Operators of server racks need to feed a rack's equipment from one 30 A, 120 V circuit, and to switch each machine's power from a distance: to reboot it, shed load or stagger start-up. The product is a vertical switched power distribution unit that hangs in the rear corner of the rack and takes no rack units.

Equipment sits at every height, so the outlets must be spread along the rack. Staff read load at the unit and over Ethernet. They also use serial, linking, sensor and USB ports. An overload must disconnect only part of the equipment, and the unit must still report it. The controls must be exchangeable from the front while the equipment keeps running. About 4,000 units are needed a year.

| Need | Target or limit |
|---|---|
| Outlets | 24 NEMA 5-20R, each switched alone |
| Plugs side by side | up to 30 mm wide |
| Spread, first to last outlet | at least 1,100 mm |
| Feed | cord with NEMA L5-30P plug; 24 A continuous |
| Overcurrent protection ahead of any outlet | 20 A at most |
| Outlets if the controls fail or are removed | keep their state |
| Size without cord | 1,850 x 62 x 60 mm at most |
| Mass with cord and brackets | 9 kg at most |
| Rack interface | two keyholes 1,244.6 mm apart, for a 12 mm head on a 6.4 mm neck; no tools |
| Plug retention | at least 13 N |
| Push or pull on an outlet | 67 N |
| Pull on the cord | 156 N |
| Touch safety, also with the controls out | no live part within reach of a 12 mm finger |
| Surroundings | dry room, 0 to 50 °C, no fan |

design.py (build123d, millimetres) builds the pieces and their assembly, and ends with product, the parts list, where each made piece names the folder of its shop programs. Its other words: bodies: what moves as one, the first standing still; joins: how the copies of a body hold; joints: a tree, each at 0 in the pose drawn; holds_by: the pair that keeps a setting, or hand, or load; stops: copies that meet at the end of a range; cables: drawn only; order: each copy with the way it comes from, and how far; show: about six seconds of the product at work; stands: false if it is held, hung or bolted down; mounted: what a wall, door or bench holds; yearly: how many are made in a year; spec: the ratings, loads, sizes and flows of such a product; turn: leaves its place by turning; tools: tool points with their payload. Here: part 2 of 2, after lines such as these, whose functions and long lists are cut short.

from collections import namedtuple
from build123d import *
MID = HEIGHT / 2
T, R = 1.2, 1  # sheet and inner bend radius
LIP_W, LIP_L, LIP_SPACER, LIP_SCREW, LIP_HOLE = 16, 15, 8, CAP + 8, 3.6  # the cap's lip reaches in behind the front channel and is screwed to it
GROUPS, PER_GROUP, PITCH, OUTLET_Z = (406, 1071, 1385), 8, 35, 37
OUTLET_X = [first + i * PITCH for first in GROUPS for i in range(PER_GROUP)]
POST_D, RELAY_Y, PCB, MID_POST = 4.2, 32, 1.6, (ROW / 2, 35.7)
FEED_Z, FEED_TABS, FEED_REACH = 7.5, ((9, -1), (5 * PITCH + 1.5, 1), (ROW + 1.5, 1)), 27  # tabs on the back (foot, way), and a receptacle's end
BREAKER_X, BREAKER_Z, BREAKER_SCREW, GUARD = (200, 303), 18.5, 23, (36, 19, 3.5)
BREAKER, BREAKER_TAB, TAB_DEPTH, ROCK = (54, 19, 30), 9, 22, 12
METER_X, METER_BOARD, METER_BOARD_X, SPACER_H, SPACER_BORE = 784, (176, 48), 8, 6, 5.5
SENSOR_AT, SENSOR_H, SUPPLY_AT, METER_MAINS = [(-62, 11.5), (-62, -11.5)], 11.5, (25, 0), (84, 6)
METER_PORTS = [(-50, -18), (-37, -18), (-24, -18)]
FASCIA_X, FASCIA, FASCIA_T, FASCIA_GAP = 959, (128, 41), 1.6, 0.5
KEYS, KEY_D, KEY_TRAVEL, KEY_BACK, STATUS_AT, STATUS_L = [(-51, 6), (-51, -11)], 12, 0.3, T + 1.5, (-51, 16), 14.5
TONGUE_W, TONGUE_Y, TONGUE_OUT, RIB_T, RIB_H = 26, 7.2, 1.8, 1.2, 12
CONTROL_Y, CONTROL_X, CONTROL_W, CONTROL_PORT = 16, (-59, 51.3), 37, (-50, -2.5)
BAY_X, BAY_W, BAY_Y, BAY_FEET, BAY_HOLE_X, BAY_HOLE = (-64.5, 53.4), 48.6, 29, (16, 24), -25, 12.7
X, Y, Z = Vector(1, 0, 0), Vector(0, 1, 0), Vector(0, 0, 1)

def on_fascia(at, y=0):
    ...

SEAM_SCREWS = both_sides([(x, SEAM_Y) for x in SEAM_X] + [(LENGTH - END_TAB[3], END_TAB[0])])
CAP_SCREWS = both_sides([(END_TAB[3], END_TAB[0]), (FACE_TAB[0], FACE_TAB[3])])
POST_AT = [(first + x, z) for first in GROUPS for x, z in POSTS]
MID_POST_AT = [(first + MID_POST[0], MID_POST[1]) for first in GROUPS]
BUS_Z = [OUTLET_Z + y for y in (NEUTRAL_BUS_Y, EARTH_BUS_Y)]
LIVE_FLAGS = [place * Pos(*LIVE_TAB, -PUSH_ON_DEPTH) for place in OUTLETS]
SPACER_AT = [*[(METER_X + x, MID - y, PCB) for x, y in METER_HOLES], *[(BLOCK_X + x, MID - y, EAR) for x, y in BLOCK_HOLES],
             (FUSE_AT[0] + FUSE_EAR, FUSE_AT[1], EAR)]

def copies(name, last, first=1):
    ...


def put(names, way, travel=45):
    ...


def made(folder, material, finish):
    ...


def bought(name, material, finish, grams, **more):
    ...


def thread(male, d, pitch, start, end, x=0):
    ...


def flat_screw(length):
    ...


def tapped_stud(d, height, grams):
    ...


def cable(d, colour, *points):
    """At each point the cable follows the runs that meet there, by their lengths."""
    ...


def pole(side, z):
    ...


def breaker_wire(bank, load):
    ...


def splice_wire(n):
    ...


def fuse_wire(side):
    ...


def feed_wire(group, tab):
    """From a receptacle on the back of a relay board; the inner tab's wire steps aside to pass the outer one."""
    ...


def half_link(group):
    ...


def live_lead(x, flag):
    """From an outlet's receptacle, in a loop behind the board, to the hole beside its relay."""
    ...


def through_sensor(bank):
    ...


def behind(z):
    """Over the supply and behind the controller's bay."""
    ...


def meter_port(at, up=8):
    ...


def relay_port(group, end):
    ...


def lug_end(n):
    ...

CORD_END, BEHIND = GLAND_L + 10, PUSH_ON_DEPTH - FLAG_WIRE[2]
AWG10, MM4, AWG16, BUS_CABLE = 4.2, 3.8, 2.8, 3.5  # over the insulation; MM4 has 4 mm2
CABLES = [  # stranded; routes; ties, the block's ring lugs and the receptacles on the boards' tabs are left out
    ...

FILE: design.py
    # The cord's earth has the most slack and a nut to itself; cap and rear channel have leads of their own
    cable(AWG10, "green", (CORD_END, 19, MID - 2), (48, 16, 23), (66, 24, 11), (52, 32, 9), (40, 20, 9), (48, 7, 12), lug_end(1)),
    cable(AWG10, "green", lug_end(4), (72, 8, 47), (95, 16, 48), (118, 16, 48), (126, 7, 46), lug_end(2)),

    cable(AWG10, "green", lug_end(3), (215, 8, 46), (235, 16, 48), (205, 22, 48.5), (195, 32, 48.5), (215, 38, 46), lug_end(5)),
    # Live: terminal block, breaker, current sensor, then three halves of relay boards in each bank, and a lead to each outlet
    cable(AWG10, "black", pole(1, -1), (134, 21, 24), (152, 22, 33), *breaker_wire(0, 0)[::-1]),
    cable(AWG10, "black", pole(1, -1), (128, 25, 20), (146, 31, 24), (170, 29, 33), (245, 27, 35), (257, 23, 35), *breaker_wire(1, 0)[::-1]),
    cable(AWG10, "brown", *breaker_wire(0, 1), (246, 19, 5), (266, 7, 5.7), (675, 6, 5.7), (695, 17, 13), *through_sensor(0),
          (745, 28, 14), (735, 37, 10), *feed_wire(0, 2)[::-1]),
    cable(AWG10, "brown", *feed_wire(0, 1), *behind(17.5), (1030, 36, 11), *feed_wire(1, 0)[::-1]),
    cable(AWG10, "red", *breaker_wire(1, 1), (349, 20, 5), (363, 13, 8), (380, 6, 10.5), (676, 6, 10.5), (689, 9, 25), (698, 16, 37), *through_sensor(1),
          (748, 27, 30), *behind(22.5), (1024, 26, 20), (1046, 8, 11), (1338, 8, 11), (1357, 20, 8), (1357, 33, FEED_Z), *feed_wire(1, 2)[::-1]),
    cable(AWG10, "red", *feed_wire(1, 1), (1358, BEHIND + 1.5, 14), *feed_wire(2, 0)[::-1]),
    cable(AWG10, "brown", *half_link(0)),
    cable(AWG10, "red", *half_link(2)),
    *[cable(MM4, "brown", *live_lead(x, flag)) for x, flag in zip(OUTLET_X, LIVE_FLAGS)],
    # Neutral and earth run unswitched, in copper all the way
    cable(AWG10, "white", pole(1, 1), (135, 23, 38), (165, 26, BUS_Z[0]), *splice_wire(1)[::-1]),
    cable(AWG10, "white", *splice_wire(3), (718, 34.5, 41), *behind(39), *splice_wire(5)[::-1]),
    cable(AWG10, "green", lug_end(6), (80, 11, 37), (83, 22, 42), (98, 31, 41), (150, 36, 34), (335, 35, 33), *splice_wire(2)[::-1]),
    cable(AWG10, "green", *splice_wire(4), (718, 33.5, 33), *behind(34), *splice_wire(6)[::-1]),
    # The supply is tapped ahead of the breakers, in the cord's own gauge as far as its fuse
    cable(AWG10, "black", pole(-1, -1), (104, 27, 23), (124, 28, 29), (140, 17, 33), *fuse_wire(-1)[::-1]),
    cable(AWG16, "black", *fuse_wire(1), (225, 15, 35), (338, 11, 33), (376, 11, 15), (680, 11, 15), (698, 27, 24), (712, 39, 29), (848, 38.5, 29.5),
          *meter_port((METER_MAINS[0], METER_MAINS[1] - 4))[::-1]),
    cable(AWG16, "white", pole(1, 1), (128, 18, 33), (137, 7, 31), (165, 4, 30.5), (335, 5, 30.5), (356, 8, 20), (376, 11, 11.5), (678, 11, 11.5),
          (688, 21, 15), (700, 28, 20.5), (712, 39.5, 25.5), (844, 38.5, 26.3), (852, 29, 26), (861, 28, 20), *meter_port((METER_MAINS[0], METER_MAINS[1] + 4))[::-1]),
    # Four cores (24 V, return, clock, data) to the relay boards and the controller, whose loop lets it come out to be unplugged
    cable(BUS_CABLE, "grey", *meter_port(METER_PORTS[0]), (722, 35, 49), *relay_port(0, 1)[::-1]),
    cable(BUS_CABLE, "grey", *meter_port(METER_PORTS[1]), (762, 38, 50.5), (1020, 38, 50.5), *relay_port(1, 0)[::-1]),
    cable(BUS_CABLE, "grey", *relay_port(1, 1), *relay_port(2, 0)[::-1]),
    cable(BUS_CABLE, "grey", *meter_port(METER_PORTS[2]), (776, 34.6, 47), (858, 34.6, 47), (872, 29, 44), (881, 28, 36), (888, 35, MID), (925, 37.5, MID),
          (FASCIA_X + BAY_HOLE_X, BAY_Y + T, MID), (939, 24.5, MID), (949, 23.5, 30), (958, 24, 37), (949, 24, 46), (932, 23, 42), (925, 22, 29),
          (FASCIA_X + CONTROL_PORT[0] + 6, 20, MID + CONTROL_PORT[1])),
]

COUNT, PAINT, BLACK = len(OUTLET_X), "#34343e paint", "#32323c plastic"
BREAKER_NAME = "hydraulic-magnetic circuit breaker 20 A 125 V, flat rocker with guard"
SWITCH_NAME = "tactile switch 6 x 6 x 15, 3.5 N, with its own return dome"
ON_CONTROLLER = ["Display-1", "Ethernet jack-1", "USB socket-1", *copies("Data jack", 3)]
HOUSING_SCREWS = copies("Housing screw", len(SEAM_SCREWS + CAP_SCREWS))
ON_METER = ["Supply module-1", *copies("Current sensor", 2)]  # soldered, and bedded in silicone as well
WELDED = ["Controller bay-1", "Lip spacer-1", *copies("Weld spacer", len(SPACER_AT)), *copies("Weld post", 3), *copies("Earth stud", 2)]  # spot and stud welds
BOARD_SCREWS = copies("Board screw", len(POST_AT + MID_POST_AT + SPACER_AT))
RELAY_SCREWS, SPACER_SCREWS = BOARD_SCREWS[:-len(SPACER_AT)], BOARD_SCREWS[-len(SPACER_AT):]
SHEET, BRONZE = "galvanised steel DX51D", "phosphor bronze"
# Rows are built on the bench: first and last outlet, neutral bus, earth bus, and the splices on their starts and ends
ROWS = [(1, PER_GROUP, "Neutral bus-1", "Earth bus-1", copies("Splice", 2), copies("Splice", 4, 3)),
        (PER_GROUP + 1, COUNT, "Long neutral bus-1", "Long earth bus-1", copies("Splice", 6, 5), [])]

product = {
    "name": "Vertical 0U switched rack PDU",
    "yearly": 4000,
    "pieces": {
        "Front channel": made("front_channel", SHEET, PAINT),
        "Rear channel": made("rear_channel", SHEET, PAINT),
        "Cord cap": made("cord_cap", SHEET, PAINT),
        "Controller bay": made("controller_bay", SHEET, PAINT),
        "Outlet body": made("outlet_body", "PA6 V0", BLACK),
        "Outlet cap": made("outlet_cap", "PA6 V0", BLACK),
        "Live contact": made("live_contact", BRONZE, "tin"),
        "Neutral contact": made("neutral_contact", BRONZE, "tin"),
        "Earth contact": made("earth_contact", BRONZE, "tin"),
        "Neutral bus": made("bus", "copper", "tin"),
        "Earth bus": made("bus", "copper", "tin"),
        "Long neutral bus": made("long_bus", "copper", "tin"),
        "Long earth bus": made("long_bus", "copper", "tin"),
        "Light pipe": made("light_pipe", "PC V0", "#8cd230 clear plastic"),
        "Status pipe": made("status_pipe", "PC V0", "clear"),
        "Relay board": made("relay_board", "FR4", "green"),
        "Metering board": made("metering_board", "FR4", "green"),
        "Controller board": made("controller_board", "FR4", "green"),
        "Insulator": made("insulator", "PC V0", "black plastic"),
        "Fascia": made("fascia", "PC-ABS V0", BLACK),
        "Key": made("key", "PC-ABS V0", BLACK),
        "Mounting button": made("mounting_button", "cold-heading steel C10C", "zinc steel"),

        "Breaker": bought(BREAKER_NAME, "bakelite", BLACK, 60, threads=[thread(False, 3, 0.5, -T, -T - 6, side * BREAKER_SCREW) for side in (-1, 1)]),  # brass inserts
        "Breaker rocker": bought(BREAKER_NAME, "PA6 V0", BLACK, 2),
        "Terminal block": bought("barrier terminal block, 2 poles, 40 A 300 V", "PBT-GF30 V0", "black plastic", 25),
        "Fuse block": bought("covered fuse block with ceramic fuse 5 x 20, T2A H 250 V, breaks 1500 A", "PBT-GF30 V0", "black plastic", 6),
        "Receptacle": bought("nylon-insulated flag receptacle 6.35 x 0.8, 12-10 AWG, 24 A", "brass", "yellow plastic", 1.5),
        "Splice": bought("crimp butt splice 10 AWG, bore 3.4, for solid and stranded wire, in shrink sleeve", "copper", "yellow plastic", 2),
        "Supply module": bought("encapsulated AC-DC power supply 85-264 V to 24 V 30 W, isolated", "PBT-GF30 V0", "black plastic", 135),
        "Current sensor": bought("current transformer 30 A 2000:1", "PBT-GF30 V0", "black plastic", 10),
        "Display": bought("TFT display module 1.44 in 128 x 128, 3.3 V 0.1 W", "glass", "#08080a plastic", 8),
        "Ethernet jack": bought("shielded vertical RJ45 jack with magnetics and two LEDs", "brass", "nickel", 5),
        "Data jack": bought("vertical RJ45 jack", "PBT-GF30 V0", BLACK, 2.5),
        "USB socket": bought("vertical USB-A socket", "brass", "nickel", 2),
        "Key switch": bought(SWITCH_NAME, "PA6", "black plastic", 0.3),
        "Key plunger": bought(SWITCH_NAME, "PA6", "black plastic", 0.1),
        "Plug": bought("NEMA L5-30P plug 30 A 125 V, moulded on 3 m of 3 x 10 AWG cord", "PVC", "black plastic", 180),  # the plug's mass alone
        "Cord gland": bought("snap-in strain-relief bushing for round cord of 15, double-D hole 27.8 x 25", "PA6 V0", "black plastic", 9),
        "Earthing pad": bought("self-adhesive conductive fabric-over-foam pad 7 x 7, 16 high when free", "foam", "nickel", 0.1),  # drawn as squeezed
        "Grommet": bought("rubber grommet, hole 12.7, bore 9.5", "rubber EPDM", "black rubber", 0.4),
        "Rest": bought("self-adhesive nylon board rest 5 x 11", "PA6 V0", "white plastic", 0.25),
        "Weld spacer": tapped_stud(6, SPACER_H, 1),
        "Lip spacer": tapped_stud(6, LIP_SPACER, 1.5),
        "Weld post": tapped_stud(5, RELAY_Y - T, 4.5),
        "Earth stud": bought("weld stud ISO 13918 PT M4x12, copper plated", "steel", "copper", 1, threads=[thread(True, 4, 0.7, 0, 12)]),  # without its weld flange
        "Earth lug": bought("crimp ring terminal M4, 10 AWG", "copper", "tin", 1.5),
        "Toothed washer": bought("toothed lock washer DIN 6798 A M4", "spring steel", "zinc steel", 0.1),
        "Clinch nut": {"bought": "CLINCH M4"},
        "Earth nut": {"bought": "ISO4032 M4"},
        "Earth screw": {"bought": "ISO7045 M4x6"},
        "Standoff": {"bought": f"STANDOFF M3x{RELAY_Y}", "finish": "blackened steel"},
        "Board screw": {"bought": "ISO7045 M3x6"},
        "Lip screw": {"bought": "ISO7045 M3x6"},
        "Boss screw": {"bought": "TAPPING 2.2x13"},
        "Button screw": {"bought": "ISO10642 M4x10"},  # with a locking patch
        "Housing screw": flat_screw(4),
        "Breaker screw": flat_screw(5),
        "Fascia screw": flat_screw(5),
    },
    "bodies": {"frame": ["Front channel-1"],
               **{f"rocker {i}": [f"Breaker rocker-{i}"] for i in (1, 2)},
               **{f"key {i}": [f"Key-{i}", f"Key plunger-{i}"] for i in (1, 2)}},
    "joins": [
        *[[name, "Front channel-1", "weld"] for name in WELDED],
        *[[name, "Front channel-1", "press"] for name in copies("Standoff", len(POST_AT)) + copies("Light pipe", COUNT)],
        *[join for first, last, neutral_bus, earth_bus, *_ in ROWS for i in range(first, last + 1) for join in (
            [f"Outlet body-{i}", "Front channel-1", "snap"], [f"Outlet cap-{i}", f"Outlet body-{i}", "snap"], [f"Receptacle-{i}", f"Live contact-{i}", "press"],
            [f"Neutral contact-{i}", neutral_bus, "crimp"], [f"Earth contact-{i}", earth_bus, "crimp"])],
        *[[name, wire, "crimp"] for _, _, *wires, starts, ends in ROWS for splices in (starts, ends) for name, wire in zip(splices, wires)],
        *[[f"Receptacle-{COUNT + 1 + i}", f"Breaker-{1 + i // 2}", "press"] for i in range(4)],
        *[[name, "Metering board-1", "solder"] for name in ON_METER],
        *[[name, "Controller board-1", "solder"] for name in ON_CONTROLLER + copies("Key switch", 2)],
        *[[f"Key-{i}", f"Key plunger-{i}", "press"] for i in (1, 2)],
        *[[name, "Rear channel-1", "press"] for name in copies("Clinch nut", 2)], ["Clinch nut-3", "Cord cap-1", "press"],
        ["Earth stud-3", "Cord cap-1", "weld"], ["Earth stud-4", "Rear channel-1", "weld"], ["Cord gland-1", "Cord cap-1", "snap"],
        *[[name, "Controller bay-1", "glue"] for name in [*copies("Rest", 2), "Earthing pad-1"]], ["Rest-3", "Controller board-1", "glue"],
        ["Status pipe-1", "Fascia-1", "press"], ["Insulator-1", "Front channel-1", "glue"], ["Grommet-1", "Controller bay-1", "snap"],
    ],
    "joints": [
        *[{"name": f"breaker {i}", "type": "hinge", "on": "frame", "moves": f"rocker {i}", "at": [x, 1, BREAKER_Z], "axis": [0, 0, 1],
           "range": [0, ROCK], "holds_by": [f"Breaker rocker-{i}", f"Breaker-{i}"]} for i, x in enumerate(BREAKER_X, 1)],
        *[{"name": f"press {i}", "type": "slide", "on": "frame", "moves": f"key {i}", "at": on_fascia(at).position, "axis": [0, 1, 0],
           "range": [0, KEY_TRAVEL], "holds_by": [f"Key plunger-{i}", f"Key switch-{i}"]} for i, at in enumerate(KEYS, 1)],
    ],
    "stops": [{"joint": f"press {i}", "at": KEY_TRAVEL, "between": [f"Key plunger-{i}", f"Key switch-{i}"]} for i in (1, 2)],  # the stop at 0 lies inside the switch
    "cables": CABLES,
    "order": [
        {"put": ["Front channel-1"]}, put(WELDED, Y), put(copies("Standoff", len(POST_AT)), -Y), put(["Grommet-1"], Y), put([*copies("Rest", 2), "Earthing pad-1"], -Y),
        put(copies("Outlet body", COUNT) + copies("Light pipe", COUNT), -Y), put(copies("Live contact", COUNT), Y),
        *[step for first, last, *wires, starts, ends in ROWS for step in (
            {"group": f"row {first}", "steps": [
                {"put": copies("Outlet cap", last, first)}, put(copies("Neutral contact", last, first) + copies("Earth contact", last, first), -Y),
                put(wires, -X, 620), *[put(splices, way) for splices, way in ((starts, -X), (ends, X)) if splices]]},
            put([f"@row {first}"], Y))],  # the splices have their leads on
        *[put([f"Breaker-{i}", f"Breaker rocker-{i}"], Y) for i in (1, 2)], put(copies("Breaker screw", 4), -Y, 10),
        put(["Insulator-1", "Terminal block-1", "Fuse block-1"], Y),
        {"group": "meter", "steps": [{"put": ["Metering board-1"]}, put(ON_METER, Y)]}, put(["@meter"], Y), put(SPACER_SCREWS, Y),
        *[{"put": [f"Receptacle-{COUNT + 1 + i}"], "path": [[9 if i % 2 else -9, 0, 0], [0, 30, 0]]} for i in range(4)],  # the feeds are laid along the face now
        put(copies("Relay board", 3), Y), put(RELAY_SCREWS, Y), put(copies("Receptacle", COUNT), Y),  # the boards come with their leads, and all plugs on from behind
        {"group": "inlet", "steps": [
            {"put": ["Cord cap-1"]}, put(["Earth stud-3"], Y), put(["Clinch nut-3"], X, 10), put(["Cord gland-1", "Toothed washer-6"], -X), put(["Earth screw-1"], -X),
            *[put([name], Y) for name in ("Toothed washer-3", "Earth lug-4", "Earth nut-3")]]},
        put(["@inlet"], -X, 60), put(["Lip screw-1"], Y),  # the cord is wired now, its earth first
        put(copies("Toothed washer", 2), Y), put(copies("Earth lug", 2), Y), put(["Earth lug-3"], Y), put(copies("Earth nut", 2), Y),
        *[put([name], Y) for name in ("Toothed washer-5", "Earth lug-6", "Earth nut-5")],
        {"group": "back", "steps": [
            {"put": ["Rear channel-1"]}, put(["Earth stud-4", *copies("Clinch nut", 2)], -Y), put(copies("Mounting button", 2), Y), put(copies("Button screw", 2), Y),
            *[put([name], -Y) for name in ("Toothed washer-4", "Earth lug-5", "Earth nut-4")]]},
        put(["@back"], Y, 55), put(HOUSING_SCREWS[::2], Z, 10), put(HOUSING_SCREWS[1::2], -Z, 10),
        {"group": "controller", "steps": [
            {"put": ["Controller board-1"]}, put(["Rest-3"], -Y), put(ON_CONTROLLER, -Y),
            *[put([f"Key switch-{i}", f"Key plunger-{i}"], -Y) for i in (1, 2)],
            put(copies("Key", 2), -Y), put(["Fascia-1"], -Y), put(["Status pipe-1"], -Y), put(copies("Boss screw", 4), Y)]},
        {"put": ["@controller"], "turn": {"at": [FASCIA_X + BAY_X[0], TONGUE_Y, MID], "axis": [0, 0, 1], "angle": -0.8}, "path": [[1.7, 0, 0], [0, -40, 0]]},
        put(copies("Fascia screw", 2), -Y, 10),
        put(["Plug-1"], Z),
    ],
    "stands": False,
    "mounted": copies("Mounting button", 2),  # it hangs upright by them; the rack's brackets and the cord trays are left out
    "show": [{"move": {"breaker 1": ROCK, "breaker 2": ROCK}, "seconds": 1}, {"move": {"breaker 1": 0}, "seconds": 0.8}, {"move": {"breaker 2": 0}, "seconds": 0.8},
             {"light": True, "seconds": 1.4}, *[{"move": {f"press {i}": at}, "seconds": 0.5} for i in (1, 2) for at in (KEY_TRAVEL, 0)]],
    "spec": {
        "volts": 120, "watts": 2880, "ip": 20, "grams": 7800,  # with cord, wiring, brackets and trays, which the pieces' mass leaves out
        "mates": [["Ethernet jack-1", "RJ45 jack"], ["Data jack-1", "RJ45 jack"], ["Outlet body-1", "NEMA 5-20R"], ["Plug-1", "NEMA L5-30P"]],
        "swap": {"pull": [0, -1, 0], "grip": "Front channel-1", "tools": False},  # its weight holds it; it is first lifted 15 in the keyholes
        "amps": {"Neutral bus-1": 24, "Live contact-1": 20, "Neutral contact-1": 20},
        "live": {name: 120 for name in copies("Live contact", COUNT)},
        "loads": [{"on": "Outlet body-1", "newtons": 67, "way": [0, -1, 0]}, {"on": "Cord gland-1", "newtons": 156, "way": [-1, 0, 0]}],
    },
}
